**Kick-off: four-rotor crop-spraying drone, 10 litres**

Farm dealers want a battery-powered quadcopter sprayer for the contractors they supply. These crews treat small, steep or wet plots that a tractor can't reach. They work from a van, refill at the field's edge and do their own repairs in the yard, so a broken outer part must come off with hand tools. We plan 300 craft a year at a middle price. It must be cheaper to own than the big sprayers, but it mustn't feel like a toy.

What it has to do:

- Carry 10 litres (10 kg) of spray and put it all out in no more than 7 minutes.
- Stay up for 10 minutes on one charge, starting with a full tank.
- Have thrust of at least 1.6 times its full weight, for gusts and quick climbs.
- Weigh no more than 18 kg with batteries and an empty tank, so that two people can lift it over a fence.
- Pack without tools into the van's cage, which is 800 mm square inside and 700 mm high.
- Stand with a full tank on a 15 degree slope, and survive a landing on one side only at twice its full weight.
- Let the crew change batteries, and drain the tank, without tools.

It lives outdoors in rain, dust and drifting spray, and is rinsed down daily. It will be set down on stones and stubble.

We are a machining and sheet-metal shop. We have no composites work and won't start any for this product. There is money for a handful of small injection moulds, but for no large one.

Please come back with a layout, the main sizes, the way each piece is made at this volume, and a plain list of what is met, what isn't, and what only a test can tell.

---

### What a full tank asks of the rotors

I budget 14.5 kg with batteries and an empty tank. Full, that is 24.5 kg, or 24.5 × 9.81 / 4 = 60 N a rotor. The pieces drawn add up to about 17 kg by my rough sum, which makes 27 kg full, or 66 N a rotor. I sized hover at 64 N, which lifts 26 kg; 27 kg takes about 5% more power.

A 24 inch propeller should give 64 N at 3,700 rpm and 2.1 N m, and 116 N at 5,000 rpm and 3.7 N m (estimates, to be tested). The shaft powers are 0.81 and 1.94 kW. The motor bears 1.3 kW for good and twice that for 10 s. At 130 rpm/V on 44.4 V it would run free at 5,770 rpm, so no gearing is needed.

Hover takes about 3.8 kW. Two 22.2 V, 16 Ah packs in series hold 710 Wh, and ten minutes at full weight would use 633 Wh. The current is 3,800 / 44.4 = 86 A, and 220 A at full thrust, against 15 × 16 = 240 A from the packs, a thin margin that must be tested.

### Getting 1.8 m of rotors into an 800 mm cage

The motors stand on a 1,200 mm diagonal, 849 mm from their neighbours, so the discs clear each other by 239 mm. Tip to tip the craft spans 1,810 mm.

| Choice | Taken | Alternative | Why it loses |
|---|---|---|---|
| Stowing | arms and blades fold | only the blades fold | 849 + 82 mm pods = 931 mm, over 800 |
| Propeller | 24 inch | 18 inch | power rises as 24/18 to 5.1 kW: 8.4 minutes |
| Arm lock | union nut round the joint | latch, with the hinge pin carrying the bending | 0.03 mm of play on a 6 mm lug moves the motor 0.03 / 6 × 297 = 1.5 mm |
| Packs | on the tank, under the hub | on the hub | the canopy must come off at each change |

Each arm swings 102 degrees in the level plane. The four motors then lie beside the hub, and the craft fits a square of about 700 mm, set cornerwise. The antenna's top is at 612 mm.

### An arm that folds but doesn't rattle

Full thrust bends the arm most at the outer hub clamp: 116 N × 0.43 m = 50 N m. A 30 × 1.5 mm tube in 6061 has a section modulus of 912 mm³, which gives 55 MPa against a yield of 240; fatigue at clamp and rivet holes is to be tested. A 25 mm tube would see 81 MPa and be only 56% as stiff.

The joint sees 116 × 0.297 = 34.5 N m. Its halves meet on a flat face. A knurled sleeve with an M39 × 1.5 thread pulls behind a cone on the inner half and draws the outer half home. The hinge pin is a slip fit, so flight loads go through sleeve and faces. After 4.7 turns the sleeve leaves the thread and slides back to the rivet heads. Disc springs on the pin hold the loose arm by friction.

The leads pass the joint in an 11 mm conduit through a 15 mm bore, set away from the pin. Loose turns in the outer tube give 45 mm of slack; folding takes 30.

### Motors and blades

The wound stator sits on a turned base with two sealed 6900 bearings. The magnet ring turns round it in a vented bell, which draws air up through pod and base. The shaft's head lies on the bell, and a clip under the lower bearing takes the lift.

Blades are glass-filled nylon, which we can have moulded, since we do no composites work. Each turns on a steel sleeve between hub and cap plate. The blade lies 5 mm above its root, so that its pull offsets its thrust. I estimate 42 MPa at the eye at 5,000 rpm, to be tested.

### Tank, spray and feet

The tank hangs between the legs, held by four clamps on the upper side rails. Liquid runs from a sump through a strainer to the pump, a flow meter and four nozzles under the motors. Four tips at 0.45 L/min give 1.8 L/min; the pump gives 3.5. The front right nozzle hangs from a bracket, 37 mm inboard and 24 mm to one side of its motor.

The legs splay 12.5 degrees to skids 416 mm apart. In the one-sided landing each leg takes 24.5 × 9.81 × 2 / 2 = 240 N. If the foot slides freely, 240 × sin 12.5° = 52 N bends the 18 × 1 mm leg over 376 mm, which makes 91 MPa at the socket. The cross rail lowers this.

### How the main families are made at 300 a year

| Pieces | Material | Process, and what it asks |
|---|---|---|
| Hub plates, pump plate | 6061-T6 | laser; flat, with the pump plate's threads tapped in a jig |
| Battery tray, canopy brackets | 5052-H32 | laser and bend; inside radius equal to the thickness |
| Arm, leg, skid and rail tubes | 6061-T6 | sawn, and all but the cross rail drilled; square ends only |
| Fold halves | 7075-T6 | turned, lugs milled |
| Lock sleeve, motor base, bell, leg socket | 6061-T6 | turned; running seats bored in one chucking |
| Pods, clamps, blade hubs | 6061-T6 | milled |
| Blades (two hands), tube tees (two kinds) | PA6-GF30 | injection moulded; four small moulds |
| Tank | HDPE | rotationally moulded; turned necks and blind bosses welded in |
| Canopy, belly shell | ASA | vacuum formed; the canopy's skirt has 3 degrees of draft |
| Nozzle bracket | PA12 | nylon powder printing; one a craft |
| Rotor shaft, blade pivot sleeves | stainless steel 303 | turned |
| Arm grommets | EPDM | pressed in one small two-part mould |

Motor windings and magnets, bearings, controllers, packs, pump, meter, nozzles and fittings are bought.

### Power and leads

A distribution board between the arm clamps feeds four 80 A controllers on the upper plate. Three phase leads run through each arm to plugs in the pod, reached by taking its cover off. Hoses are tied along legs and arms. The anti-spark plug behind the tank is made last and pulled first.

### Building and mending it

The lower plate takes board, clamp saddles and leg sockets. Arms with their pods, but still without motors, drop into the saddles, and caps and upper plate close over them. Belly shell, legs, rails and skids follow; pegs set the tees' places on legs, skids and lower side rails. The tank slides in from the nose. Motors, nozzles, canopy and blades come next, and the packs last.

Legs, skids and blades come off with hand tools. An arm does too, once canopy, upper plate and clamp caps are off. A pod is held by an M3 set screw as well, which runs through its clamp into the tube and comes out with a 1.5 mm key; a pressed dowel, only 1 mm proud, would have to be pulled. The set screw's hold is to be tested. An arm's tubes are bonded and riveted to the fold, so a bent tube means a new half arm, and the hinge screw's strong thread lock must be heated to part the halves. There the need for hand tools is missed. Still to be worked out, and tested for hold, is a lock that a key can free but that withstands about 2 N m, the half of the hinge's friction that the folding arm puts on the screw's head.

### Check against the memo

| Target | Verdict |
|---|---|
| 10 litres | to be tested: I estimate at least 10.5 litres to the brim, which leaves half a litre for air; a tank 14 mm shorter would hold 0.55 litres less, with hardly any air space |
| Empty in 7 minutes | 10 / 1.8 = 5.6 minutes at 3 bar; to be tested |
| 10 minutes aloft | 633 of 710 Wh by calculation, or 667 at 27 kg; to be tested |
| Thrust 1.6 times weight | 464 / 240 = 1.9, or 1.75 at 27 kg, on fresh packs; to be tested |
| 18 kg empty | 14.5 kg budgeted, but about 17 by the pieces drawn; to be weighed |
| 800 mm square, 700 high, no tools | sizes met: about 700 and 612; "no tools" stays open until the sleeves have their levers |
| 15 degree slope | met: with the centre of mass no higher than the arms, atan(208/452) = 25 degrees |
| One-sided landing | leg 91 MPa, or 100 at 27 kg, against a yield of 240; tees, sockets and tank clamps to be tested |
| Packs and draining without tools | met: straps and plugs; a quarter-turn cock |
| Repair with hand tools | met for legs, skids, blades, pods and whole arms; not met for half arms (hinge screw needs heat) |
| Rain, dust, spray | to be tested; the hub is vented, not sealed |
| Stones and stubble | 114 mm free under elbow and drain cock; snagging and the foam's wear to be tested |
| Middle price, cheaper to own than big sprayers | not costed; both to be worked out before release |

Weak spots, with what is still missing:

- The loss of one rotor brings the craft down, so the flight controller must be set to hold it under a low ceiling and inside a boundary, which the crew enters for each plot and keeps clear of people. No fuse protects the rotor leads, and that need is missed. A main fuse between the packs must carry the 220 A of full thrust and blow on a short; its rating, which hangs on the packs' short-circuit current, and its place are still to be worked out.
- About 4 N m by hand preloads the arm joint with 4 / (0.2 × 0.039) = 510 N, while bending at full thrust pulls at least 34.5 / 0.037 = 930 N through the sleeve. The preload withstands only 510 × 0.0186 = 9.5 N m, so the faces part even in hover, at 64 × 0.297 = 19 N m; the joint's stiffness must be measured too. The sleeve needs a sprung catch, lest it shake loose and an arm fold in flight, and a fold-out lever, clear of the hose close below, that gives the hand more than 34.5 / 0.0186 × 0.2 × 0.039 = 14.5 N m, since the preload acts at the joint's middle, 18.6 mm from the rim on which it tips. Both needs are missed, and the shape of catch and lever is still to be worked out.
- Take-off mass passes 25 kg by my sum, which matters where rules draw a line there. We must ask the dealers whether their crews may fly 27 kg; if not, 2 kg must come off.
- The offset nozzle makes the spray pattern slightly uneven. Its bracket should give way to a stalk under the pod's cover, as on the other three; that isn't drawn yet.

The model that follows doesn't have the sleeve's catch and lever, the main fuse or the hinge screw's new lock yet. All of them hold up its release.

design.py (build123d, millimetres) builds the pieces and their assembly, and ends with product, the parts list, where each made piece names the folder of its shop programs. Its other words: bodies: what moves as one, the first standing still; joins: how the copies of a body hold; joints: a tree, each at 0 in the pose drawn; stops: copies that meet at the end of a range; cables: drawn only; order: each copy with the way it comes from, and how far; show: about six seconds of the product at work; carries: the load of its use; yearly: how many are made in a year; spec: the ratings, loads, sizes and flows of such a product; drives: what moves each axis; tools: tool points with their payload; balances: it walks, flies, swims or balances. Part 1 of 4:

FILE: design.py
"""Crop-spraying quadcopter, 10 litres. The nose points to -x."""
import functools
import math

from build123d import *


UP, DOWN = (Align.CENTER, Align.CENTER, Align.MIN), (Align.CENTER, Align.CENTER, Align.MAX)
CLEAR = {3: 3.4, 4: 4.5, 5: 5.5}  # clearance holes for screws
PITCH = {3: 0.5, 4: 0.7, 5: 0.8}
LEAD_IN = 0.5

# ---- Arms
ARM_Z, MOTOR_R, FOLD_R = 452, 600, 303
ARM_ANGLES = (45, 135, 225, 315)  # rear right, front right, front left, rear left
ROTOR_ANGLES = (92, 172, 148, 67)
ROTOR_HANDS = (-1, 1, -1, 1)  # 1: anticlockwise from above
ARM_D = 30
ARM_WALL, ARM_START = 1.5, 104

# ---- Hub
PLATE_T, HUB_GAP = 2, 42
DECK_Z, ROOF_Z = ARM_Z - HUB_GAP / 2, ARM_Z + HUB_GAP / 2
FLOOR_Z, TOP_Z = DECK_Z - PLATE_T, ROOF_Z + PLATE_T
LEG_X = 117
CLAMP_RS = (112, LEG_X * math.sqrt(2))  # the outer clamps stand over the leg sockets
CLAMP_W, CLAMP_T, CLAMP_SLIT, CLAMP_BOLT, CLAMP_SCREW, CLAMP_TAP, COUNTERBORE = 68, 10, 0.6, 20, 29.5, 11, (7.5, 6)
DOWEL_D, DOWEL_HOLE, DOWEL_CLEAR = 3, 2.98, 3.03
LOWER_CORNER, LOWER_NOSE = 26, (160, 60)
UPPER_HALF, UPPER_FLAT = 143, 103
WINDOW, WINDOW_Y = (112, 52, 12), 64
POST_D, POST_TAP = 8, 10
POSTS = [(x, y) for x in (-132, 132) for y in (-45, 45)]
BELLY_POINTS = [(x, y) for x in (-150, 150) for y in (-25, 25)] + [(0, -128), (0, 128)]
STANDOFF_D, BELLY_STANDOFF, BOARD_STANDOFF = 4.2, 10, 8
WIRE_HOLES = {"battery": (108, 0, 24), "pump": (38, 100, 14), "link": (-30, -100, 14), "whiskers": (-15, 108, 14)}  # x, y, diameter
BOARD, BOARD_T, BOARD_CORNER = (130, 102), 2, 62
XT60, XT30, PLUG_L = (15.6, 8.2, 10, 7.4), (10.2, 5.2, 10, 5), 18  # XT series plugs: width, height, body, nose
PINS = {XT60: (8, 7.2, 2.7), XT30: (9, 5, 1.9)}  # behind the edge, pitch, hole
INLET_X, INLET_PITCH, INLET_HOLE = 53, 22, 5.6  # the 6 AWG main leads are soldered in
BOARD_HOLES = [(x, y) for x in (-22, 22) for y in (-42, 42)] + [(-59, 0), (27, 0)]
BOARD_Z = FLOOR_Z + BOARD_STANDOFF
SIGNAL_R, LINK_AT, CONTROL_AT, HEADER_H = 40, (0, -27), (0, 27), 4.3
BRACKET_X, BRACKET_W, BRACKET_T, BRACKET_FOOT, BRACKET_H, BRACKET_PITCH = 55, 22, 3, 24, 22, 12
BRACKET_BOLT_Y, CANOPY_SCREW_Z = 133, 446
ESC, ESC_R = (84, 35, 19), 135  # a speed controller lies across each arm's clamps, which lead its heat into the frame
MOTOR_WAY, MOTOR_WAY_D, MT60 = (92, 15), 20, (14.5, 17, 7)  # the motor leads' hole, along and across the arm; their plug's width, body and nose

# ---- Canopy: a drafted skirt under a crown. Rows are z, front x, rear x, half width, corner radius
RIM_Z, SHOULDER_Z, CANOPY_DRAFT, CANOPY_WALL = 423, 473, 3, 1.5
CANOPY_X, CANOPY_Y, CANOPY_R = 170, 152, 76
SKIRT_IN = (SHOULDER_Z - RIM_Z) * math.tan(math.radians(CANOPY_DRAFT))
CROWN = [(SHOULDER_Z, SKIRT_IN - CANOPY_X, CANOPY_X - SKIRT_IN, CANOPY_Y - SKIRT_IN, CANOPY_R - SKIRT_IN),
         (485, -161, 166, 147, 74), (497, -144, 164, 141, 75), (509, -118, 160, 131, 75), (519, -87, 154, 116, 72),
         (527, -54, 144, 96, 64), (533, -20, 129, 72, 52), (536.5, 12, 110, 46, 36), (538, 42, 88, 20, 17)]
NOTCH_W, GROMMET_R, GROMMET_T = 36, 191.5, 5.5  # the notches let the canopy lift off the arms
VENT, PANEL, PANEL_T, PANEL_Z, PANEL_SCREW_Y = (92, 28, 5), (112, 42, 6), 1, 448, 51
PANEL_HOLE, PANEL_PITCH = 4, 7
LAMP, LAMP_Y, LAMP_HOLE = (14, 36, 7), -67, 6
PAD_T, SEAL_SQUEEZE = 1, 0.2  # foam and rubber take up the formed shells' uneven wall
MAST_X, MAST_D, MAST_HOLE, GPS_HOLE_X, PUCK_Z, PUCK_NECK = 97, 6, 8, 82, 598, 6
# A flat at each end of the mast keys the compass to the frame
MAST_FLAT, MAST_FLAT_L, MAST_IN_FOOT, MAST_IN_PUCK, MAST_PLAY = 1.5, 10, 20, 4, 0.05
MAST_FOOT_D, MAST_FOOT_H, MAST_FLANGE, MAST_FOOT_DOWEL = 14, 52, (32, 4), (0, 12)
MAST_Z = TOP_Z + MAST_FOOT_H - MAST_IN_FOOT
MAST_L = PUCK_Z + MAST_IN_PUCK - MAST_Z
CROWN_GROOVE = 2.5  # grommets keep the rain out of the crown's two holes and steady the mast
BELLY_WALL, BELLY_IN, BELLY_SLOPE, BELLY_NOTCH = 1.5, 3, 8, 53  # wall and notches
BELLY_Z = DECK_Z - BELLY_STANDOFF - BELLY_WALL

# ---- Arm fold, along z from its joint face
FOLD_ROOT_L, FOLD_TIP_L, FOLD_D, FOLD_SOCKET, FOLD_ANGLE = 52, 48, 34, 30, 102
FOLD_BORE, FOLD_BORE_Y, FOLD_BORE_CHAMFER = 15, -5.5, 1  # the leads' way lies far from the pin and clear of the pockets, so that they bend gently over a blunt rim
RIVET_D, RIVET_HOLE, RIVET_L = 3.2, 3.3, 6  # ISO 15977 blind rivets back up the bond and leave the bore to the leads
ROOT_RIVETS, TIP_RIVETS = (-47,), (28, 43)
FLANGE_D, FLANGE_BACK = 37.2, -10.5  # behind it a cone of 45 degrees, on which the sleeve's lip centres and pulls
FOLD_THREAD, FOLD_PITCH, THREAD_SPAN = 39, 1.5, (9.5, 16.5)  # M39 x 1.5, on the tip
PIN_D, PIN_Y, PIN_L, PIN_HEAD, PIN_THREAD, PIN_SEAT = 6, 11.5, 12, (10, 3), 6, 3.5
LUG_R, LUG_CHAMFER, TONGUE_W, POCKET_Y, POCKET_R = 6.3, 3.6, 6, 3.5, 2.2
LUG_ROOM = round((FLANGE_D / 2 - PIN_Y) * math.tan(math.radians(FOLD_ANGLE / 2)), 1)  # folded, the pocket's edge meets the tongue's back
FOLD_WASHER = (12, 0.5)
FOLD_DISC, FOLD_DISCS_H = (12.5, 6.2, 2.1), 2.2  # three nested discs, 2.4 high when free: 1,800 N, and 4.3 N m of friction, hold the arm at any angle
LUG_X, PIN_TOP = TONGUE_W / 2 + FOLD_WASHER[1], -TONGUE_W / 2 - FOLD_DISCS_H - FOLD_WASHER[1]
SLEEVE_D, SLEEVE_NECK, SLEEVE_BACK, SLEEVE_GRIP, SLEEVE_PLAY = 42, 39, -16.5, (-9, 8), 0.2
SLEEVE_THREAD = (THREAD_SPAN[1], THREAD_SPAN[0] - FOLD_PITCH)
SLEEVE_TRAVEL = SLEEVE_BACK - ROOT_RIVETS[0] - RIVET_D  # it leaves the thread after 4.7 turns, and slides on to the rivets' heads
RING_Z, RING_GROOVE = -14.5, (36.4, 2)  # the O-ring in the lip drags on the root all the way

# ---- Motor pod, about the motor axis at the height of the arm
POD_D, POD_WALL, POD_BOTTOM, POD_TOP, POD_DECK = 82, 2.5, -15, 6, 3
BARREL_D, BARREL_X, BARREL_SEAT, NECK_FILLET = 36, (-92, -42), -50, 7
EAR_Y, EAR_H, EAR_SCREWS, EAR_SCREW_Y, EAR_FILLET = 28, 6, (-85, -69), 24, 6.5
WAISTS, WAIST_W, WAIST_DEPTH = (-79, -65), 4, 0.8  # they part the clamp into bands, one to each screw
SLIT_W, SLIT_CUTTER, SLIT_END = 1.5, 50, (-70, 38)
POD_WIRE_D, POD_WIRE_Z, PHASE_D, PHASE_Y = 14, -5, 12, 29
COVER_SCREW_R, COVER_BOSS, COVER_T, COVER_PILOT, COVER_TAP = 36, 8, 3, 1, 9
STALK_D, STALK_WALL, STALK_L, STALK_IN, STALK_BOSS, STALK_BOSS_H, STALK_SCREW = 16, 2, 82, 12, 20, 14, 6
NAV_X, NAV_D = -30, 8
COVER_ANGLE, AIR_D = 30, 11  # holes in cover, deck and motor base lead air up through the windings, and rain out
POD_PIN_X, POD_PIN_L = -58, 5  # an M3 set screw sets the rotor's axis upright and keeps the pod on its tube
COVER_Z = POD_BOTTOM - COVER_T
STALK_TOP = COVER_Z - STALK_BOSS_H + STALK_IN
GUSSET_ARM, GUSSET_AT, GUSSET_T, GUSSET_SOCKET, GUSSET_SEAT = 1, (-37, EAR_SCREW_Y, -30), 24, 18, -14
SHORT_STALK_L = 65
LIMITER_D, LIMITER_FLANGE = 5, (7, 1)  # steel sleeves carry the pinch screws' force through the plastic gusset

# ---- Motor
BASE_D, BASE_TOP, BASE_RING, BASE_RING_TOP, MOTOR_PCD, PILOT_D, PILOT_END = 81, 9, 44, 13, 36, 28, 1
STATOR_SEAT, PILLAR_D, PILLAR_TOP, LIP_D, LIP_T = (30, 14), 26, 36, 19, 1.5
BEARING, BEARING_Z = (10, 22, 6), 4  # ISO 15 bearing 6900, sealed, clearance C3
BEARING_SEAT, JOURNAL = 21.98, 9.99  # N6, fitted warm and still tight at 90 C; g6, so that the shaft slides in by hand
SNAP_RING, WAVE_GAP = (22.7, 19.2, 1), 0.8  # an SB 22 ring under the bearings; room for the spring that preloads them
SNAP_GROOVE = (BEARING_Z - SNAP_RING[2] - 0.2, BEARING_Z)
UPPER_BEARING_Z = PILLAR_TOP - LIP_T - BEARING[2]
SPACER_L = UPPER_BEARING_Z - BEARING_Z - BEARING[2]
STATOR_D, STACK, END_TURNS, TEETH, MAGNETS = 72, 25, 2.5, 24, 28
BELL_D, BELL_BORE, BELL_BOTTOM, BELL_CEILING, BELL_TOP, PAD_D, PAD_TOP = 82, 79.6, 10.5, 43, 46, 34, 48.5
BELL_VENTS, BELL_VENT_D, BELL_VENT_R, HUB_PCD = 8, 14, 28, 25
SHAFT_SEAT, SHAFT_HEAD, SHAFT_END, SHIM_T, CLIP = 13, (16, 2), -2.5, 3.5, (8, 16, 1)

# ---- Propeller, 24 x 14 inch: 64 N at 3,700 rpm and 2.1 N m, 116 N at 5,000 rpm and 3.7 N m
# Rows are distance from the pivot, chord, leading edge y, pitch angle, thickness, edge thickness
PIVOT_R, ROOT_D, ROOT_T, WASHER_T, CONING, CAMBER = 30, 32, 4.5, 0.5, 1.5, 0.05  # nylon wants a wider root and hub than carbon
BLADE_LIFT = 5  # the blade lies above its root, so that its pull offsets its thrust: 2.1 N m remain at the root at full speed
HUB_T, HUB_POST, HUB_W, CAP_T = 4.5, 10, 26, 3
PIVOT_D, PIVOT_SEAT, PIVOT_FIT, BLADE_BUSH_D, BLADE_PLAY = 10, 3, 9.98, 14, 0.2  # a bronze bush on a steel sleeve
FORK_GAP = ROOT_T + 2 * WASHER_T + BLADE_PLAY
PIVOT_L = PIVOT_SEAT + FORK_GAP
BLADE_DISC, SPRING_RECESS = (20, 10.2, 0.5), (20.5, 0.6)  # 1.15 high when free, it presses the blade with 220 N and can't go flat
CHORD_STATIONS = [0, 0.15, 0.33, 0.55, 0.78, 1]
BLADE_SWING = (-130, 118)  # until it meets the hub, or the cap plate
BLADE_Z = PAD_TOP + HUB_POST + BLADE_PLAY + WASHER_T + ROOT_T / 2
BLADE = [(16, 32, 16, 0, 4.5, 4.5), (23, 33, 16, 4, 4.4, 4.1), (32, 38, 16.5, 11, 4.4, 3), (43, 47, 17, 18, 4.4, 1.7),
         (56, 55, 18, 21, 4.3, 1), (75, 56, 19, 22, 4.1, 1), (100, 53, 19, 21, 3.7, 1), (130, 48, 18, 19, 3.3, 1),
         (160, 43, 16, 16.5, 3, 1), (190, 37, 14, 14.5, 2.6, 1), (220, 31, 11, 13, 2.3, 1), (245, 25, 8, 12, 2, 1),
         (263, 18, 4, 11, 1.6, 1), (275, 10, 0, 10.5, 1.2, 1)]

# ---- Landing gear
GEAR_D, SPLAY = 18, 12.5
GEAR_WALL, SKID_WALL = 1, 2
FOAM_D, FOAM_WALL, FOAM_L, FOAM_X, SKID_L = 38, 10.5, 92, 145, 486
SKID_Z = FOAM_D / 2
SKID_Y = LEG_X + (FLOOR_Z - SKID_Z) * math.tan(math.radians(SPLAY))
LEG_RUN = (FLOOR_Z - SKID_Z) / math.cos(math.radians(SPLAY))
LOW_RAIL, HIGH_RAIL = 128, 232  # along the leg from the skid
CROSS_Y, CROSS_Z = SKID_Y - LOW_RAIL * math.sin(math.radians(SPLAY)), SKID_Z + LOW_RAIL * math.cos(math.radians(SPLAY))
SOCKET_D, SOCKET_L, SOCKET_SCREW = 25, 44, 32
SOCKET_FLANGE, SOCKET_T, SOCKET_SEAT, SOCKET_VENT, SOCKET_RISE, SOCKET_PCD = 50, 11, 7, 14, 6, 40
SOCKET_TAP = 7.5  # the inboard thread leans toward the flange's rim, and ends blind
LEG_L = round(LEG_RUN - SOCKET_SEAT - GEAR_D / 2)
LEG_SCREW = LEG_L + SOCKET_SEAT - SOCKET_SCREW
LEG_PEGS = [LEG_L + SOCKET_SEAT - LEG_RUN + h for h in (LOW_RAIL, HIGH_RAIL)]
SKID_PEGS = [SKID_L / 2 + x for x in (-LEG_X, LEG_X)]
RAIL_L, CROSS_L = 2 * LEG_X - GEAR_D - 1, round(2 * CROSS_Y - GEAR_D - 1)
TEE_WALL, TEE_GAP, TEE_FLANGE, TEE_EAR, TEE_SCREW, TEE_DRAFT = 2.5, 0.5, 6, 4.2, 13, 0.4
TEE_PILOT = 2.4  # for ST2.9 thread-forming screws
PEG_D, PEG_L, PEG_HOLE = 4, 1.5, 4.3  # a peg in each tee half locates it and hangs the load on its tube
SKID_TEE = (27, 48, [(x, y) for x in (-TEE_SCREW, TEE_SCREW) for y in (TEE_SCREW, 42)])  # half run, branch, screws
RAIL_TEE = (15, 30, [(-TEE_SCREW, TEE_SCREW), (TEE_SCREW, TEE_SCREW), (-7, -TEE_SCREW), (7, -TEE_SCREW)])

# ---- Tank
TANK_TOP, TANK_WALL, TANK_R, TANK_FRONT, TANK_REAR, SUMP_Z, STEP_Z, WAIST_Z = 308, 3, 22, -153, 184, 150, 184, 226
TANK_SIDE_GAP, SUMP_HALF, SUMP_X, STEP_X, TAIL = 13.5, 100, (-120, -36), 10, (138, 72)
NECK_D, NECK_X, NECK_BEND, NECK_Z, NECK_THREAD, NECK_PITCH, NECK_BORE, NECK_TOP, FILLER_Z = 60, -225, 35, 274, 52, 3, 44, 313, 331
RIB_D, RIB_X, RIB_Z, TANK_BLEND = 52, -133, 166, 2.5
OUTLET_X, OUTLET_THREAD, OUTLET_PITCH, OUTLET_BORE, OUTLET_Z = -70, 40, 2, 32, 136  # M40 x 2
SPUD_WALL, SPUD_FLANGE = 2, 2.5  # the threaded necks are welded in
CAP_WALL, GASKET_T, GASKET_SQUEEZE, FILLER_GRIP, OUTLET_GRIP, CAP_VENT, ELBOW_D = 4, 2, 0.3, 14.5, 10.5, 6, 14
BOSS_D, BOSS_H, BOSS_HOLE, BOSS_IN, INSERT_D, INSERT_L = 24, 4, 14, 9, 6, 10  # blind bosses, welded in, take the M4 inserts
DRAIN_AT, DRAIN_HOLE, DRAIN_SPUD, COCK_PITCH = (OUTLET_X, 56), 20, (28, 8), 1.5
TANK_CLAMP_X, TANK_CLAMP_W, TANK_CLAMP_REACH, TANK_CLAMP_TAB, TANK_CLAMP_SLIT, TANK_CLAMP_R = 62, 10, 28, 3, 1.5, 12

# ---- Packs on the tank
TRAY_POINTS = [(x, y) for x in (-55, 85) for y in (-99, 99)]
PACK, PACK_X, PACK_Y = (197, 90, 53), 14, 48
BUMPER, BUMPER_Z = (60, 30, 10), 27
TRAY_T, TRAY_HALF, TRAY_LIP, TRAY_Z = 1.5, 107, 14, TANK_TOP + BOSS_H
STRAP_W, STRAP_T = 25, 2

# ---- Pump, driver and meter under the tank
PUMP_PLATE_POINTS = [(x, y) for x in (34, 122) for y in (-88, 88)]
PUMP_PLATE_T = 3
PUMP_PLATE_Z = STEP_Z - BOSS_H - PUMP_PLATE_T
PUMP_PLATE = (22, 134, -142, 98)
PUMP_AT, PUMP_FEET = (38, -48, PUMP_PLATE_Z - 28), [(x, y) for x in (12, 62) for y in (-29, 29)]
DRIVER_AT, DRIVER_FEET = (78, 62), [(-36, 0), (36, 0)]
METER_AT, METER_FEET = (66, -118), [(0, -18), (0, 18)]
HOSE_D, SUCTION_D, HOSE_TEE_D = 8, 12, 13  # 8 x 6 and 12 x 8 hose, push-in fittings
METER_Z = CROSS_Z + (GEAR_D + HOSE_TEE_D) / 2


def circle_points(radius, count, start=0):
    return [(radius * math.cos(math.radians(start + k * 360 / count)), radius * math.sin(math.radians(start + k * 360 / count)))
            for k in range(count)]


def on_arms(along, across):
    """The points of all four arms that lie so far along and across them."""
    return [tuple(Vector(along, across).rotate(Axis.Z, a))[:2] for a in ARM_ANGLES]


def turned(profile):
    """A solid of revolution about z, from (radius, z) points."""
    with BuildPart() as part:
        with BuildSketch(Plane.XZ):
            Polygon(*profile, align=None)
        revolve(axis=Axis.Z)
    return part.part


def rod(d, start, end):
    start, end = Vector(start), Vector(end)
    return Solid.make_cylinder(d / 2, (end - start).length, Plane(start, z_dir=end - start))


def ring(outer, inner, height, z=0):
    return turned([(inner / 2, z), (outer / 2, z), (outer / 2, z + height), (inner / 2, z + height)])


def blind_thread(d, x, y, mouth, bottom):
    """A tapped hole along z, with its core hole three pitches deeper."""
    return [rod(d, (x, y, mouth), (x, y, bottom)), rod(d - PITCH[d], (x, y, mouth), (x, y, bottom + math.copysign(3 * PITCH[d], bottom - mouth)))]


def drills(d, points, z0, z1):
    return [rod(d, (x, y, z0), (x, y, z1)) for x, y in points]


# ================================================================ hub
CLAMP_HOLES = [p for r in CLAMP_RS for side in (-1, 1) for p in on_arms(r, side * CLAMP_SCREW)]
CLAMP_BOLTS = [p for r in CLAMP_RS for side in (-1, 1) for p in on_arms(r, side * CLAMP_BOLT)]
SOCKET_POINTS = circle_points(SOCKET_PCD / 2, 4)
SOCKET_HOLES = [(x + dx, y + dy) for x, y in on_arms(CLAMP_RS[1], 0) for dx, dy in SOCKET_POINTS]
BRACKET_HOLES = [(x + dx, y) for x in (-BRACKET_X, BRACKET_X) for dx in (-BRACKET_PITCH / 2, BRACKET_PITCH / 2)
                 for y in (-BRACKET_BOLT_Y, BRACKET_BOLT_Y)]
FLANKS = (1, -1, 1, -1)  # the way across each arm that leads to the craft's side
MOTOR_WAYS = [on_arms(MOTOR_WAY[0], -flank * MOTOR_WAY[1])[k] for k, flank in enumerate(FLANKS)]


def cable_ways():
    """Openings for leads, the same in lower plate and belly shell."""
    with BuildSketch() as ways:
        for x, y, d in WIRE_HOLES.values():
            with Locations((x, y)):
                Circle(d / 2)
    return ways.sketch


def make_lower_plate():
    half, (nose_x, nose_y), ways = LEG_X + LOWER_CORNER, LOWER_NOSE, cable_ways()
    with BuildPart() as plate:
        with BuildSketch():
            RectangleRounded(2 * half, 2 * half, LOWER_CORNER)
            RectangleRounded(2 * nose_x, 2 * nose_y, 15)
            add(ways, mode=Mode.SUBTRACT)
            for d, points in ((CLEAR[4], CLAMP_HOLES + SOCKET_HOLES + POSTS), (CLEAR[3], BRACKET_HOLES), (STANDOFF_D, BELLY_POINTS + BOARD_HOLES)):
                with Locations(*points):
                    Circle(d / 2, mode=Mode.SUBTRACT)
        extrude(amount=PLATE_T)
    return plate.part


def make_upper_plate():
    a, b = UPPER_HALF, UPPER_FLAT
    with BuildPart() as plate:
        with BuildSketch() as outline:
            Polygon((a, -b), (a, b), (b, a), (-b, a), (-a, b), (-a, -b), (-b, -a), (b, -a), align=None)
            fillet(outline.vertices(), 8)
            with Locations((0, -WINDOW_Y), (0, WINDOW_Y)):  # the plugs are reached through these
                RectangleRounded(*WINDOW, mode=Mode.SUBTRACT)
            for d, points in ((CLEAR[4], [*CLAMP_HOLES, *POSTS, (MAST_X, 0)]), (MOTOR_WAY_D, MOTOR_WAYS),
                              (DOWEL_D + 0.2, [(MAST_X, MAST_FOOT_DOWEL[1])])):
                with Locations(*points):
                    Circle(d / 2, mode=Mode.SUBTRACT)
        extrude(amount=PLATE_T)
    return plate.part


def clamp_outline():
    """The tube runs along z; the hub plate lies at y = -HUB_GAP / 2."""
    with BuildSketch() as outline:
        with Locations((0, -CLAMP_SLIT / 2)):
            Rectangle(CLAMP_W, (HUB_GAP - CLAMP_SLIT) / 2, align=(Align.CENTER, Align.MAX))
        Circle(ARM_D / 2, mode=Mode.SUBTRACT)
    return outline.sketch


def clamp_holes(d, x, start, end):
    return [rod(d, (side * x, start, 0), (side * x, end, 0)) for side in (-1, 1)]


def clamp_half():
    outline, back = clamp_outline(), -HUB_GAP / 2
    with BuildPart() as half:
        extrude(outline, amount=CLAMP_T / 2, both=True)
        add(clamp_holes(4 - PITCH[4], CLAMP_SCREW, back, 0) + clamp_holes(4, CLAMP_SCREW, back, back + CLAMP_TAP), mode=Mode.SUBTRACT)
    return half.part


def make_clamp_cap():
    """Its bolts lie under the upper plate, which comes off without freeing the arms."""
    half, back, (head, depth) = clamp_half(), -HUB_GAP / 2, COUNTERBORE
    with BuildPart() as cap:
        add(half)
        add(clamp_holes(CLEAR[4], CLAMP_BOLT, back, 0) + clamp_holes(head, CLAMP_BOLT, back, back + depth), mode=Mode.SUBTRACT)
    return cap.part


def make_clamp_saddle():
    """The inner saddle takes the dowel that clocks the arm."""
    half, back = clamp_half(), -HUB_GAP / 2
    with BuildPart() as saddle:
        add(half)
        add(clamp_holes(4 - PITCH[4], CLAMP_BOLT, back, 0) + clamp_holes(4, CLAMP_BOLT, -CLAMP_SLIT / 2 - CLAMP_TAP, 0), mode=Mode.SUBTRACT)
        add(rod(DOWEL_HOLE, (0, back, 0), (0, 0, 0)), mode=Mode.SUBTRACT)
    return saddle.part


def spacer_post_profile():
    r, c = POST_D / 2, LEAD_IN
    return [(0, 0), (r - c, 0), (r, c), (r, HUB_GAP - c), (r - c, HUB_GAP), (0, HUB_GAP)]


def make_spacer_post():
    with BuildPart() as post:
        add(turned(spacer_post_profile()))
        add(blind_thread(4, 0, 0, 0, POST_TAP) + blind_thread(4, 0, 0, HUB_GAP, HUB_GAP - POST_TAP), mode=Mode.SUBTRACT)
    return post.part


def plan(z, front, rear, half, corner):
    with BuildSketch(Plane.XY.offset(z)) as outline:
        with Locations(((front + rear) / 2, 0)):
            RectangleRounded(rear - front, 2 * half, corner)
    return outline.sketch.face()


def skirt_plan(z, wall=0):
    inset = (z - RIM_Z) * math.tan(math.radians(CANOPY_DRAFT)) + wall
    return plan(z, inset - CANOPY_X, CANOPY_X - inset, CANOPY_Y - inset, CANOPY_R - inset)


def skirt(reach, z):
    """Where the canopy's outside lies at height z, on a side that reaches so far at the rim."""
    return reach - (z - RIM_Z) * math.tan(math.radians(CANOPY_DRAFT))


@functools.cache
def canopy_body(wall=0, bottom=RIM_Z):
    """The canopy's outer body or, with a wall, the room inside it."""
    rows = []
    for k, (z, front, rear, half, corner) in enumerate(CROWN):
        below, above = CROWN[max(k - 1, 0)], CROWN[min(k + 1, len(CROWN) - 1)]
        slope = math.atan2(above[0] - below[0], below[3] - above[3]) if k else math.pi / 2
        inset, drop = wall * math.sin(slope), wall * math.cos(slope)
        rows.append(plan(z - drop, front + inset, rear - inset, half - inset, corner - inset))
    with BuildPart() as body:
        loft([skirt_plan(bottom, wall), skirt_plan(SHOULDER_Z, wall)])
        loft(rows)
    return body.part


def notch(width):
    """An arm's way through the canopy, seen along the arm: round above, open below."""
    with BuildSketch() as opening:
        Circle(width / 2)
        Rectangle(width, ARM_Z - RIM_Z, align=(Align.CENTER, Align.MAX))
    return opening.sketch


NOSE = Plane((-skirt(CANOPY_X, PANEL_Z), 0, PANEL_Z), x_dir=(0, -1, 0), z_dir=Vector(-1, 0, 0).rotate(Axis.Y, CANOPY_DRAFT))
CANOPY_SCREWS = [Plane((x, side * skirt(CANOPY_Y, CANOPY_SCREW_Z), CANOPY_SCREW_Z), x_dir=(1, 0, 0),
                       z_dir=Vector(0, side, 0).rotate(Axis.X, side * CANOPY_DRAFT))
                 for side in (1, -1) for x in (side * BRACKET_X, -side * BRACKET_X)]
NOSE_HOLES = [(-PANEL_SCREW_Y, CLEAR[3]), (PANEL_SCREW_Y, CLEAR[3]), (LAMP_Y, LAMP_HOLE)]
CANOPY_HOLES = [(seat, CLEAR[3]) for seat in CANOPY_SCREWS] + [(NOSE.shift_origin(NOSE.origin + Vector(0, y, 0)), d) for y, d in NOSE_HOLES]
ARM_EXITS = [Plane((x, y, ARM_Z), x_dir=(-y, x, 0), z_dir=(x, y, 0)) for x, y in on_arms(GROMMET_R - 15, 0)]


def make_canopy():
    outer, room, opening = canopy_body(), canopy_body(CANOPY_WALL, RIM_Z - 1), notch(NOTCH_W)
    with BuildPart() as canopy:
        add(outer)
        add(room, mode=Mode.SUBTRACT)
        with BuildSketch(*ARM_EXITS):
            add(opening)
        extrude(amount=30, mode=Mode.SUBTRACT)
        with BuildSketch(NOSE):
            RectangleRounded(*VENT)
        extrude(amount=5, both=True, mode=Mode.SUBTRACT)
        add([rod(d, seat.origin + seat.z_dir * 2, seat.origin - seat.z_dir * 5) for seat, d in CANOPY_HOLES], mode=Mode.SUBTRACT)
        add(drills(MAST_HOLE, [(MAST_X, 0), (GPS_HOLE_X, 0)], 520, 545), mode=Mode.SUBTRACT)
    return canopy.part


def belly_body(wall=0, top=FLOOR_Z):
    """The belly shell's outer body or, with a wall, the room inside it."""
    rise = FLOOR_Z - BELLY_Z
    inset = lambda z: BELLY_IN + BELLY_SLOPE * (FLOOR_Z - z) / rise + wall * math.hypot(1, BELLY_SLOPE / rise)
    rows = [plan(z, inset(z) - CANOPY_X, CANOPY_X - inset(z), CANOPY_Y - inset(z), CANOPY_R - inset(z)) for z in (BELLY_Z + wall, top)]
    with BuildPart() as body:
        loft(rows)
        fillet(body.edges().group_by(Axis.Z)[0], 6 - wall)
    return body.part


def belly_openings():
    ways = cable_ways()
    with BuildSketch() as openings:
        add(ways)
        with PolarLocations(CLAMP_RS[1] + 20, 4, ARM_ANGLES[0]):
            SlotCenterToCenter(40, BELLY_NOTCH)
    return openings.sketch


def make_belly_shell():
    outer, room, openings = belly_body(), belly_body(BELLY_WALL, FLOOR_Z + 1), belly_openings()
    with BuildPart() as shell:
        add(outer)
        add(room, mode=Mode.SUBTRACT)
        with BuildSketch(Plane.XY.offset(BELLY_Z)):
            add(openings)
            with Locations(*BELLY_POINTS):
                Circle(CLEAR[3] / 2)
        extrude(amount=FLOOR_Z - BELLY_Z, mode=Mode.SUBTRACT)
    return shell.part


BRACKET_Y = skirt(CANOPY_Y, DECK_Z) - CANOPY_WALL
BRACKET_POINTS = [(x, BRACKET_BOLT_Y - BRACKET_Y) for x in (-BRACKET_PITCH / 2, BRACKET_PITCH / 2)]
BRACKET_SCREW, BRACKET_NORMAL = CANOPY_SCREWS[0].origin - Vector(BRACKET_X, BRACKET_Y, DECK_Z), CANOPY_SCREWS[0].z_dir


def make_canopy_bracket():
    """The heel is the origin; the foot runs to -y, and the upright leans in with the canopy."""
    lean, t = math.tan(math.radians(CANOPY_DRAFT)), BRACKET_T
    across = t * math.hypot(1, lean)
    tip = Vector(0, BRACKET_H).rotate(Axis.Z, CANOPY_DRAFT)
    tip_in = tip + Vector(-t, 0).rotate(Axis.Z, CANOPY_DRAFT)
    with BuildPart() as bracket:
        with BuildSketch(Plane.YZ) as section:
            Polygon((-BRACKET_FOOT, 0), (0, 0), (tip.X, tip.Y), (tip_in.X, tip_in.Y), (-across - t * lean, t), (-BRACKET_FOOT, t), align=None)
            fillet(section.vertices().sort_by_distance((-t, t, 0))[0], t)
            fillet(section.vertices().sort_by_distance((0, 0, 0))[0], 2 * t)
        extrude(amount=BRACKET_W / 2, both=True)
        add(drills(3, BRACKET_POINTS, 0, t), mode=Mode.SUBTRACT)
        add(rod(3, BRACKET_SCREW, BRACKET_SCREW - BRACKET_NORMAL * 6), mode=Mode.SUBTRACT)
    return bracket.part


def make_nose_panel():
    holes = [((i - (11 - abs(j) % 2) / 2) * PANEL_PITCH, j * 5.5) for j in range(-2, 3) for i in range(12 - abs(j) % 2)]
    with BuildPart() as panel:
        with BuildSketch():
            RectangleRounded(*PANEL)
            with Locations(*holes):
                Circle(PANEL_HOLE / 2, mode=Mode.SUBTRACT)
            with Locations((-PANEL_SCREW_Y, 0), (PANEL_SCREW_Y, 0)):
                Circle(CLEAR[3] / 2, mode=Mode.SUBTRACT)
        extrude(amount=PANEL_T)
    return panel.part


def make_arm_grommet():
    """Stretched on the tube; its tab shuts the canopy's notch."""
    tab = notch(NOTCH_W - 0.4)
    with BuildPart() as grommet:
        with BuildSketch():
            add(tab)
        extrude(amount=GROMMET_T)
        with Locations((0, 0, GROMMET_T)):
            Cylinder(NOTCH_W / 2 + 3, 2, align=UP)
        Cylinder(ARM_D / 2 - 0.2, 20, mode=Mode.SUBTRACT)
    return grommet.part


def antenna_mast_profile():
    r, c = MAST_D / 2, LEAD_IN
    return [(0, 0), (r - c, 0), (r, c), (r, MAST_L - c), (r - c, MAST_L), (0, MAST_L)]


def make_antenna_mast():
    """It hangs in the canopy's grommet, and pulls out of its foot as the canopy is lifted."""
    with BuildPart() as mast:
        add(turned(antenna_mast_profile()))
        with Locations((MAST_FLAT, 0, 0), (MAST_FLAT, 0, MAST_L)):
            Box(MAST_D, MAST_D, 2 * MAST_FLAT_L, align=(Align.MIN, Align.CENTER, Align.CENTER), mode=Mode.SUBTRACT)
    return mast.part


MAST_SEAT = MAST_FOOT_H - MAST_IN_FOOT
MAST_KEY = (MAST_FLAT + (DOWEL_D + MAST_PLAY) / 2, MAST_SEAT + MAST_FLAT_L / 2)  # x and z of the pin that the flat passes


def mast_foot_profile():
    r, bore, (flange, t), c = MAST_FOOT_D / 2, (MAST_D + MAST_PLAY) / 2, MAST_FLANGE, LEAD_IN
    return [(0, 0), (flange / 2, 0), (flange / 2, t), (r + 1, t), (r, t + 1), (r, MAST_FOOT_H - c), (r - c, MAST_FOOT_H),
            (bore + 2, MAST_FOOT_H), (bore, MAST_FOOT_H - 2), (bore, MAST_SEAT), (0, MAST_SEAT)]


def make_mast_foot():
    """Dowelled to the upper plate; a cross pin lets the mast in one way only."""
    x, z = MAST_KEY
    with BuildPart() as foot:
        add(turned(mast_foot_profile()))
        add(blind_thread(4, 0, 0, 0, POST_TAP) + drills(DOWEL_HOLE, [MAST_FOOT_DOWEL], 0, MAST_FLANGE[1]), mode=Mode.SUBTRACT)
        add(rod(DOWEL_HOLE, (x, -MAST_FOOT_D, z), (x, MAST_FOOT_D, z)), mode=Mode.SUBTRACT)
    return foot.part


BOARD_SOCKETS = [*[(XT60, a, BOARD_CORNER) for a in ARM_ANGLES], *[(XT30, a, BOARD[1] / 2) for a in (90, 270)]]  # kind, direction, edge


def board_outline():
    x, y, reach = BOARD[0] / 2, BOARD[1] / 2, BOARD_CORNER * math.sqrt(2)
    return [(x, x - reach), (x, reach - x), (reach - y, y), (y - reach, y), (-x, reach - x), (-x, x - reach), (y - reach, -y), (reach - y, -y)]


def make_distribution_board():
    corners = board_outline()
    with BuildPart() as board:
        with BuildSketch():
            Polygon(*corners, align=None)
            with Locations(*BOARD_HOLES):
                Circle(1.6, mode=Mode.SUBTRACT)
            with Locations((INLET_X, -INLET_PITCH / 2), (INLET_X, INLET_PITCH / 2)):
                Circle(INLET_HOLE / 2, mode=Mode.SUBTRACT)
            for kind, angle, edge in BOARD_SOCKETS:
                back, pitch, hole = PINS[kind]
                with Locations(*[Vector(edge - back, side * pitch / 2).rotate(Axis.Z, angle) for side in (-1, 1)]):
                    Circle(hole / 2, mode=Mode.SUBTRACT)
        extrude(amount=BOARD_T)
    return board.part


# ================================================================ arms
INNER_L = FOLD_R - FOLD_ROOT_L + FOLD_SOCKET - ARM_START
OUTER_START = FOLD_R + FOLD_TIP_L - FOLD_SOCKET
OUTER_L = MOTOR_R + BARREL_SEAT - OUTER_START
INNER_RIVETS, OUTER_RIVETS = [FOLD_R + z - ARM_START for z in ROOT_RIVETS], [FOLD_R + z - OUTER_START for z in TIP_RIVETS]
INNER_DOWEL, OUTER_PIN = CLAMP_RS[0] - ARM_START, MOTOR_R + POD_PIN_X - OUTER_START


def tube(d, wall, length, holes=(), cross_holes=()):
    """A sawn tube along z. Holes are diameter, z, and from and to along x; cross holes are diameter and z, through along y."""
    with BuildPart() as part:
        with BuildSketch():
            Circle(d / 2)
            Circle(d / 2 - wall, mode=Mode.SUBTRACT)
        extrude(amount=length)
        for hole, z, x0, x1 in holes:
            add(rod(hole, (x0, 0, z), (x1, 0, z)), mode=Mode.SUBTRACT)
        for hole, z in cross_holes:
            add(rod(hole, (0, -d, z), (0, d, z)), mode=Mode.SUBTRACT)
    return part.part


def make_inner_tube():
    return tube(ARM_D, ARM_WALL, INNER_L, [*((RIVET_HOLE, z, -ARM_D, ARM_D) for z in INNER_RIVETS), (DOWEL_CLEAR, INNER_DOWEL, 0, ARM_D)])


def make_outer_tube():
    return tube(ARM_D, ARM_WALL, OUTER_L, [*((RIVET_HOLE, z, -ARM_D, ARM_D) for z in OUTER_RIVETS), (DOWEL_CLEAR, OUTER_PIN, -ARM_D, 0)])


def fold_ends(way, length):
    """A fold half's profile from the flange's rim over the lug's end and the axis to the socket's outside."""
    socket, seat, r, flange, c = ARM_D / 2 + 0.05, length - FOLD_SOCKET, FOLD_D / 2, FLANGE_D / 2, LEAD_IN
    return [(x, way * z) for x, z in ((flange, LUG_CHAMFER - LUG_R), (flange - LUG_CHAMFER, -LUG_R), (0, -LUG_R), (0, seat), (socket, seat),
                                      (socket, length - c), (socket + c, length), (r - c, length), (r, length - 3 * c))]


def fold_root_profile():
    return fold_ends(-1, FOLD_ROOT_L) + [(FOLD_D / 2, FLANGE_BACK - (FLANGE_D - FOLD_D) / 2), (FLANGE_D / 2, FLANGE_BACK)]


def fold_tip_profile():
    flange, crest, (t0, t1) = FLANGE_D / 2, FOLD_THREAD / 2, THREAD_SPAN
    return fold_ends(1, FOLD_TIP_L) + [(FOLD_D / 2, t1 + crest - FOLD_D / 2), (crest, t1), (crest, t0 + crest - flange), (flange, t0)]


ROOT_LUG, TIP_LUG = (-TONGUE_W / 2, TONGUE_W / 2), (LUG_X, FLANGE_D)  # from and to along the pin


def lug_plan(x0, x1):
    with BuildSketch() as lug:
        with Locations((x0, PIN_Y - LUG_R)):
            Rectangle(x1 - x0, FLANGE_D, align=(Align.MIN, Align.MIN))
    return lug.sketch


def side_pockets(x0, x1):
    """Room on each side of a lug, in which the other half swings."""
    with BuildSketch() as pockets:
        with Locations((x0 - FLANGE_D, POCKET_Y), (x1, POCKET_Y)):
            RectangleRounded(FLANGE_D, FLANGE_D, POCKET_R, align=(Align.MIN, Align.MIN))
    return pockets.sketch


def fold_half(profile, way, length, lug, rivets):
    """The body runs from the joint face along way; its lug reaches over the pin."""
    lug_area, pockets = lug_plan(*lug), side_pockets(*lug)
    bore, c, seat, y = FOLD_BORE / 2, FOLD_BORE_CHAMFER, length - FOLD_SOCKET, PIN_Y - LUG_R
    lead_way = turned([(x, way * z) for x, z in ((0, 0), (bore + c, 0), (bore, c), (bore, seat - c), (bore + c, seat), (0, seat))])
    with BuildPart() as half:
        add(turned(profile))
        with BuildSketch():
            Circle(FLANGE_D)
            add(lug_area, mode=Mode.SUBTRACT)
        extrude(amount=-way * LUG_R, mode=Mode.SUBTRACT)
        extrude(pockets, amount=way * LUG_ROOM, mode=Mode.SUBTRACT)
        with BuildSketch(Plane.YZ):  # the lug's edge toward the leads
            Polygon((y, -way * LUG_R), (y + LUG_CHAMFER, -way * LUG_R), (y, way * (LUG_CHAMFER - LUG_R)), align=None)
        extrude(amount=FLANGE_D, both=True, mode=Mode.SUBTRACT)
        with Locations((0, FOLD_BORE_Y)):
            add(lead_way, mode=Mode.SUBTRACT)
        add([rod(RIVET_HOLE, (-FOLD_D, 0, z), (FOLD_D, 0, z)) for z in rivets], mode=Mode.SUBTRACT)
    return half.part


def pin_hole(d, x0, x1):
    return rod(d, (x0, PIN_Y, 0), (x1, PIN_Y, 0))


def make_fold_root():
    half = fold_half(fold_root_profile(), -1, FOLD_ROOT_L, ROOT_LUG, ROOT_RIVETS)
    with BuildPart() as root:
        add(half)
        add(pin_hole(PIN_D, *ROOT_LUG), mode=Mode.SUBTRACT)
    return root.part


def make_fold_tip():
    half = fold_half(fold_tip_profile(), 1, FOLD_TIP_L, TIP_LUG, TIP_RIVETS)
    with BuildPart() as tip:
        add(half)
        add([pin_hole(PIN_D, LUG_X, LUG_X + PIN_SEAT), pin_hole(5, *TIP_LUG)], mode=Mode.SUBTRACT)
    return tip.part


def lock_sleeve_profile():
    r, neck, crest, (front, thread_end), step = SLEEVE_D / 2, SLEEVE_NECK / 2, FOLD_THREAD / 2, SLEEVE_THREAD, SLEEVE_GRIP[0] - 2
    bore, lip, groove, half = (FOLD_THREAD - FOLD_PITCH) / 2, (FOLD_D + SLEEVE_PLAY) / 2, RING_GROOVE[0] / 2, RING_GROOVE[1] / 2
    cone = [(x, FLANGE_BACK + x - FLANGE_D / 2) for x in (bore, lip)]
    return [(lip, SLEEVE_BACK), (neck - 0.3, SLEEVE_BACK), (neck, SLEEVE_BACK + 0.3), (neck, step + neck - r), (r, step),
            (r, front - LEAD_IN), (r - LEAD_IN, front), (crest + 0.2, front), (crest, front - 0.2), (crest, thread_end), (bore, thread_end), *cone,
            (lip, RING_Z + half), (groove, RING_Z + half), (groove, RING_Z - half), (lip, RING_Z - half)]


def make_lock_sleeve():
    """A union nut: its lip lies behind the root's flange, and its thread draws the tip on to the joint face."""
    return turned(lock_sleeve_profile())


COVER_POINTS = circle_points(COVER_SCREW_R, 4, COVER_ANGLE)
MOTOR_POINTS, HUB_POINTS = circle_points(MOTOR_PCD / 2, 4, 45), circle_points(HUB_PCD / 2, 4, 45)
AIR_POINTS = circle_points(PHASE_Y, 4) + circle_points(PHASE_Y, 4, 2 * COVER_ANGLE)  # two between each pair of cover screws
DECK_AIR, COVER_AIR = ([p for p in AIR_POINTS if math.dist(p, taken) > AIR_D] for taken in ((0, PHASE_Y), (NAV_X, 0)))


def pod_outline(end=BARREL_X[1]):
    """The cup and its neck, seen from above."""
    with BuildSketch() as outline:
        Circle(POD_D / 2)
        with Locations((0, -BARREL_D / 2)):
            Rectangle(-end, BARREL_D / 2 + EAR_Y, align=(Align.MAX, Align.MIN))
        fillet(outline.vertices().filter_by(lambda v: end < v.X < 0), NECK_FILLET)
    return outline.sketch


def barrel_section():
    with BuildSketch() as section:
        Circle(BARREL_D / 2)
        Rectangle(EAR_Y, 2 * EAR_H, align=(Align.MIN, Align.CENTER))
        fillet(section.vertices().filter_by(lambda v: 0 < v.X < BARREL_D / 2), EAR_FILLET)
    return section.sketch


def pod_pocket():
    with BuildSketch() as pocket:
        Circle(POD_D / 2 - POD_WALL)
        with Locations(*COVER_POINTS):
            Circle(COVER_BOSS / 2, mode=Mode.SUBTRACT)
        fillet(pocket.vertices().filter_by(lambda v: abs(v.Y) > 1), 4.5)
    return pocket.sketch


EAR_POINTS, RECESS_Z = [(x, EAR_SCREW_Y) for x in EAR_SCREWS], POD_BOTTOM + COVER_PILOT + 0.1
MOTOR_PILOT, POD_BORE = PILOT_D + 0.05, ARM_D + 0.05


def make_motor_pod():
    """A cup for the motor's plugs, with a slit and pinned clamp for the arm at -x."""
    (x0, x1), outline, barrel, pocket = BARREL_X, pod_outline(), barrel_section(), pod_pocket()
    waist = Circle(BARREL_D) - offset(barrel, -WAIST_DEPTH)
    with BuildPart() as pod:
        with BuildSketch(Plane.XY.offset(POD_BOTTOM)):
            add(outline)
        extrude(amount=POD_TOP - POD_BOTTOM)
        with BuildSketch(Plane.YZ.offset(x0)):
            add(barrel)
        extrude(amount=x1 - x0)
        with BuildSketch(*[Plane.YZ.offset(x) for x in WAISTS]):
            add(waist)
        extrude(amount=WAIST_W, mode=Mode.SUBTRACT)
        with BuildSketch(Plane.XY.offset(POD_BOTTOM)):
            add(pocket)
        extrude(amount=POD_TOP - POD_DECK - POD_BOTTOM, mode=Mode.SUBTRACT)
        add(rod(POD_D - 2 * POD_WALL, (0, 0, POD_BOTTOM), (0, 0, RECESS_Z)), mode=Mode.SUBTRACT)
        for x, y in COVER_POINTS:
            add(blind_thread(3, x, y, POD_BOTTOM, POD_BOTTOM + COVER_TAP), mode=Mode.SUBTRACT)
        for d, points in ((MOTOR_PILOT, [(0, 0)]), (CLEAR[4], MOTOR_POINTS), (PHASE_D, [(0, PHASE_Y)]), (AIR_D, DECK_AIR)):
            add(drills(d, points, 0, POD_TOP), mode=Mode.SUBTRACT)
        add(drills(3, [(POD_PIN_X, 0)], 0, BARREL_D), mode=Mode.SUBTRACT)
        add([rod(POD_BORE, (x0, 0, 0), (BARREL_SEAT, 0, 0)), rod(POD_WIRE_D, (BARREL_SEAT, 0, POD_WIRE_Z), (-30, 0, POD_WIRE_Z))], mode=Mode.SUBTRACT)
        add(Solid.make_cone(ARM_D / 2 + LEAD_IN, ARM_D / 2 - LEAD_IN, 2 * LEAD_IN, Plane.YZ.offset(x0)), mode=Mode.SUBTRACT)
        with BuildSketch():
            with Locations((SLIT_END[0] - 20, SLIT_END[1])):
                SlotCenterToCenter(40, SLIT_CUTTER)
        extrude(amount=SLIT_W / 2, both=True, mode=Mode.SUBTRACT)
        add(drills(CLEAR[3], EAR_POINTS, -EAR_H, 0) + drills(3, EAR_POINTS, 0, EAR_H), mode=Mode.SUBTRACT)
    return pod.part


def pod_cover_profile():
    r, pilot, boss, bore, end, top = POD_D / 2, POD_D / 2 - POD_WALL - 0.1, STALK_BOSS / 2, STALK_D / 2 + 0.05, COVER_Z - STALK_BOSS_H, POD_BOTTOM + COVER_PILOT
    return [(0, top), (pilot - 0.3, top), (pilot, top - 0.3), (pilot, POD_BOTTOM), (r, POD_BOTTOM), (r, COVER_Z + 1.5),
            (r - 1.5, COVER_Z), (boss + 6, COVER_Z), (boss + 6, COVER_Z - 2),
            (boss, COVER_Z - 4), (boss, end + LEAD_IN), (boss - LEAD_IN, end), (bore + LEAD_IN, end),
            (bore, end + LEAD_IN), (bore, STALK_TOP), (0, STALK_TOP)]


def make_pod_cover():
    boss, z = STALK_BOSS / 2, STALK_TOP - STALK_SCREW
    with BuildPart() as cover:
        add(turned(pod_cover_profile()))
        add(drills(CLEAR[3], COVER_POINTS, COVER_Z, 0), mode=Mode.SUBTRACT)
        add(drills(NAV_D, [(NAV_X, 0)], COVER_Z, 0) + drills(AIR_D, COVER_AIR, COVER_Z, 0), mode=Mode.SUBTRACT)
        add(rod(CLEAR[3], (0, -boss - 1, z), (0, boss + 1, z)), mode=Mode.SUBTRACT)
    return cover.part


def stalk(length):
    return tube(STALK_D, STALK_WALL, length, [(CLEAR[3], z, -STALK_D, STALK_D) for z in (STALK_SCREW, length - STALK_SCREW)])


def make_nozzle_stalk():
    return stalk(STALK_L)


def make_short_stalk():
    return stalk(SHORT_STALK_L)

def make_stalk_bracket():
    """A gusset under the front right pod's clamp, held by the pinch screws."""
    x, y, z = GUSSET_AT
    near, far, low, barrel = y - GUSSET_T / 2, y + GUSSET_T / 2, z - GUSSET_SOCKET, barrel_section()
    with BuildPart() as bracket:
        with BuildSketch(Plane.XZ.offset(-far)) as side:
            Polygon((BARREL_X[0], -26), (x - GUSSET_T / 2, low), (x + GUSSET_T / 2, low), (x + GUSSET_T / 2, -26), (-34, -17),
                    (-50, 15), (-76, 15), (BARREL_X[0], EAR_H), align=None)
            fillet(side.vertices(), 4)
        extrude(amount=GUSSET_T)
        fillet(bracket.faces().sort_by(Axis.Y)[-1].edges(), 2.5)
        with BuildSketch(Plane.XZ.offset(-far)) as panel:  # sunk, so that a rib runs round it
            Polygon((-85, -21), (-52, -37), (-43, -16), (-55, 8), (-74, 8), (-85, 2), align=None)
            fillet(panel.vertices(), 3)
        extrude(amount=2, mode=Mode.SUBTRACT)
        with BuildSketch(Plane.YZ):
            add(barrel)
            offset(amount=0.5)
            with Locations((EAR_SCREW_Y - 2.5, -EAR_H)):  # it bears on the ear
                Rectangle(10, 1, align=(Align.MIN, Align.MAX), mode=Mode.SUBTRACT)
        extrude(amount=-100, mode=Mode.SUBTRACT)
        add(rod(POD_D + 1, (0, 0, COVER_Z - 3), (0, 0, 30)), mode=Mode.SUBTRACT)
        for x0, z0 in ((-100, -EAR_H), (BARREL_X[1] - 2, COVER_Z - 3)):  # room for the ear, and for the pod's neck
            with Locations((x0, EAR_Y + 0.3, z0)):
                Box(80, 30, 50, align=(Align.MIN, Align.MAX, Align.MIN), mode=Mode.SUBTRACT)
        add(drills(LIMITER_D + 0.4, EAR_POINTS, low, -EAR_H) + drills(LIMITER_FLANGE[0] + 0.6, EAR_POINTS, low, GUSSET_SEAT), mode=Mode.SUBTRACT)
        add(drills(STALK_D + 0.3, [(x, y)], low, z), mode=Mode.SUBTRACT)
        add(rod(CLEAR[3], (x, near, z - STALK_SCREW), (x, far, z - STALK_SCREW)), mode=Mode.SUBTRACT)
    return bracket.part


# ================================================================ motor and propeller
def motor_base_profile():
    pilot, seat, (step_d, step_z), pillar, lip_z, c = PILOT_D / 2, BEARING_SEAT / 2, STATOR_SEAT, PILLAR_D / 2, PILLAR_TOP - LIP_T, LEAD_IN
    groove, (g0, g1) = SNAP_RING[0] / 2, SNAP_GROOVE
    return [(seat + c, PILOT_END), (pilot - c, PILOT_END), (pilot, PILOT_END + c), (pilot, POD_TOP),
            (BASE_D / 2, POD_TOP), (BASE_D / 2, BASE_TOP - c), (BASE_D / 2 - c, BASE_TOP),
            (BASE_RING / 2, BASE_TOP), (BASE_RING / 2, BASE_RING_TOP), (step_d / 2, BASE_RING_TOP), (step_d / 2, step_z),
            (pillar, step_z), (pillar, PILLAR_TOP - c), (pillar - c, PILLAR_TOP),
            (LIP_D / 2, PILLAR_TOP), (LIP_D / 2, lip_z), (seat, lip_z), (seat, g1), (groove, g1), (groove, g0), (seat, g0), (seat, PILOT_END + c)]


def make_motor_base():
    with BuildPart() as base:
        add(turned(motor_base_profile()))
        add(drills(4, MOTOR_POINTS, POD_TOP, BASE_RING_TOP) + drills(PHASE_D, [(0, PHASE_Y)], POD_TOP, BASE_TOP), mode=Mode.SUBTRACT)
        add(drills(AIR_D, DECK_AIR, POD_TOP, BASE_TOP), mode=Mode.SUBTRACT)
    return base.part


OUTER_SPACER, INNER_SPACER = (BEARING[1] - 0.1, LIP_D, SPACER_L), (13.5, BEARING[0] + 0.2, SPACER_L - 0.1)


def spacer_profile(d, bore, length):
    r = d / 2
    return [(bore / 2, 0), (r - 0.3, 0), (r, 0.3), (r, length - 0.3), (r - 0.3, length), (bore / 2, length)]


def make_bearing_spacer():
    return turned(spacer_profile(*OUTER_SPACER))


def make_inner_spacer():
    """It backs the upper inner ring as the shaft goes in; being the shorter spacer, it leaves the preload to the wave washer."""
    return turned(spacer_profile(*INNER_SPACER))


def rotor_bell_profile():
    r, bore, seat, c = BELL_D / 2, BELL_BORE / 2, SHAFT_SEAT / 2, LEAD_IN
    return [(bore + 0.3, BELL_BOTTOM), (r, BELL_BOTTOM), (r, BELL_TOP - 1.5), (r - 1.5, BELL_TOP), (PAD_D / 2, BELL_TOP),
            (PAD_D / 2, PAD_TOP), (seat + c, PAD_TOP), (seat, PAD_TOP - c),
            (seat, BELL_CEILING), (bore - 1.5, BELL_CEILING), (bore - 1.5, STATOR_SEAT[1] + STACK),
            (bore, STATOR_SEAT[1] + STACK), (bore, BELL_BOTTOM + 0.3)]


VENT_POINTS = circle_points(BELL_VENT_R, BELL_VENTS, 180 / BELL_VENTS)


def make_rotor_bell():
    with BuildPart() as bell:
        add(turned(rotor_bell_profile()))
        add(drills(BELL_VENT_D, VENT_POINTS, BELL_CEILING, BELL_TOP) + drills(3, HUB_POINTS, BELL_CEILING, PAD_TOP), mode=Mode.SUBTRACT)
    return bell.part


CLIP_Z = BEARING_Z - SHIM_T - CLIP[2]
CLIP_GROOVE = (CLIP_Z - 0.05, CLIP_Z + CLIP[2])  # DIN 6799 size 8


def rotor_shaft_profile():
    journal, seat, head, top = JOURNAL / 2, SHAFT_SEAT / 2 + 0.015, SHAFT_HEAD[0] / 2 - 0.025, PAD_TOP + SHAFT_HEAD[1]
    (g0, g1), groove, shoulder = CLIP_GROOVE, CLIP[0] / 2, PILLAR_TOP - LIP_T + WAVE_GAP
    return [(0, SHAFT_END), (journal - LEAD_IN, SHAFT_END), (journal, SHAFT_END + LEAD_IN), (journal, g0), (groove, g0), (groove, g1), (journal, g1),
            (journal, shoulder), (seat - 0.3, shoulder), (seat, shoulder + 1), (seat, PAD_TOP),
            (head, PAD_TOP), (head, top - LEAD_IN), (head - LEAD_IN, top), (0, top)]


def make_rotor_shaft():
    return turned(rotor_shaft_profile())


PIVOTS = [(PIVOT_R, 0), (-PIVOT_R, 0)]


def hub_outline():
    with BuildSketch() as outline:
        SlotCenterToCenter(2 * PIVOT_R, HUB_W)
        Circle(PAD_D / 2)
        fillet(outline.vertices().filter_by(lambda v: abs(v.X) < PAD_D / 2 and abs(v.Y) > 1), 8)
    return outline.sketch


def make_blade_hub():
    outline = hub_outline()
    with BuildPart() as hub:
        extrude(outline, amount=HUB_T)
        with Locations(*PIVOTS):
            Cylinder(HUB_W / 2, HUB_POST, align=UP)
        add(drills(SHAFT_HEAD[0], [(0, 0)], 0, HUB_T) + drills(CLEAR[3], HUB_POINTS, 0, HUB_T), mode=Mode.SUBTRACT)
        for d, depth in ((5, HUB_POST), (PIVOT_FIT, PIVOT_SEAT), SPRING_RECESS):
            add(drills(d, PIVOTS, HUB_POST - depth, HUB_POST), mode=Mode.SUBTRACT)
    return hub.part


def pivot_sleeve_profile():
    r, bore, c = PIVOT_D / 2, CLEAR[5] / 2, 0.3
    return [(bore, 0), (r - c, 0), (r, c), (r, PIVOT_L - c), (r - c, PIVOT_L), (bore, PIVOT_L)]


def make_pivot_sleeve():
    """Pressed into the hub, it pilots spring, washers and blade, and takes the thread-locked blade screw's 4 N m."""
    return turned(pivot_sleeve_profile())


def make_hub_cap_plate():
    """Screwed hard on both sleeves, it makes a rigid fork with the hub that takes the blades' pull and flap."""
    with BuildPart() as plate:
        with BuildSketch():
            SlotCenterToCenter(2 * PIVOT_R, HUB_W)
            RectangleRounded(PIVOT_R, HUB_W - 12, 5, mode=Mode.SUBTRACT)
            with Locations(*PIVOTS):
                Circle(CLEAR[5] / 2, mode=Mode.SUBTRACT)
        extrude(amount=CAP_T)
    return plate.part


def blade_line(row, side):
    """Points from leading to trailing edge: on the back (side 1), the camber line (0) or the face (-1)."""
    x, chord, lead, angle, thick, edge = row
    blend, (sin, cos) = (ROOT_T - edge) / (ROOT_T - 1), (math.sin(math.radians(angle)), math.cos(math.radians(angle)))
    rise = (x - BLADE[0][0]) * math.tan(math.radians(CONING)) + BLADE_LIFT * blend
    points = []
    for u in CHORD_STATIONS:
        camber = blend * 4 * CAMBER * chord * u * (1 - u)
        depth = edge + (thick - edge) * 6.75 * u * (1 - u) ** 2  # deepest at a third of the chord
        points.append(Vector(x, lead - u * chord * cos, rise - u * chord * sin + camber + side * depth / 2))
    return points


def blade_section(row):
    back, face = blade_line(row, 1), blade_line(row, -1)
    curves = [Edge.make_spline(line, parameters=CHORD_STATIONS) for line in (back, face)]
    return Face(Wire([curves[0], Edge.make_line(back[-1], face[-1]), curves[1], Edge.make_line(face[0], back[0])]))


@functools.cache
def blade():
    """An anticlockwise blade along x from its pivot."""
    sections = [blade_section(row) for row in BLADE]
    with BuildPart() as part:
        loft(sections)
        with BuildSketch():
            Circle(ROOT_D / 2)
            Rectangle(BLADE[0][0], ROOT_D, align=(Align.MIN, Align.CENTER))
            Circle(BLADE_BUSH_D / 2 + 0.03, mode=Mode.SUBTRACT)
        extrude(amount=ROOT_T / 2, both=True)
    return part.part


def make_propeller_blade_ccw():
    return blade()


def make_propeller_blade_cw():
    return mirror(blade(), Plane.XZ)


# ================================================================ landing gear
SOCKET_FACE = Plane.XY.rotated((-SPLAY, 0, 0))
*SOCKET_THROUGH, SOCKET_BLIND = SOCKET_POINTS
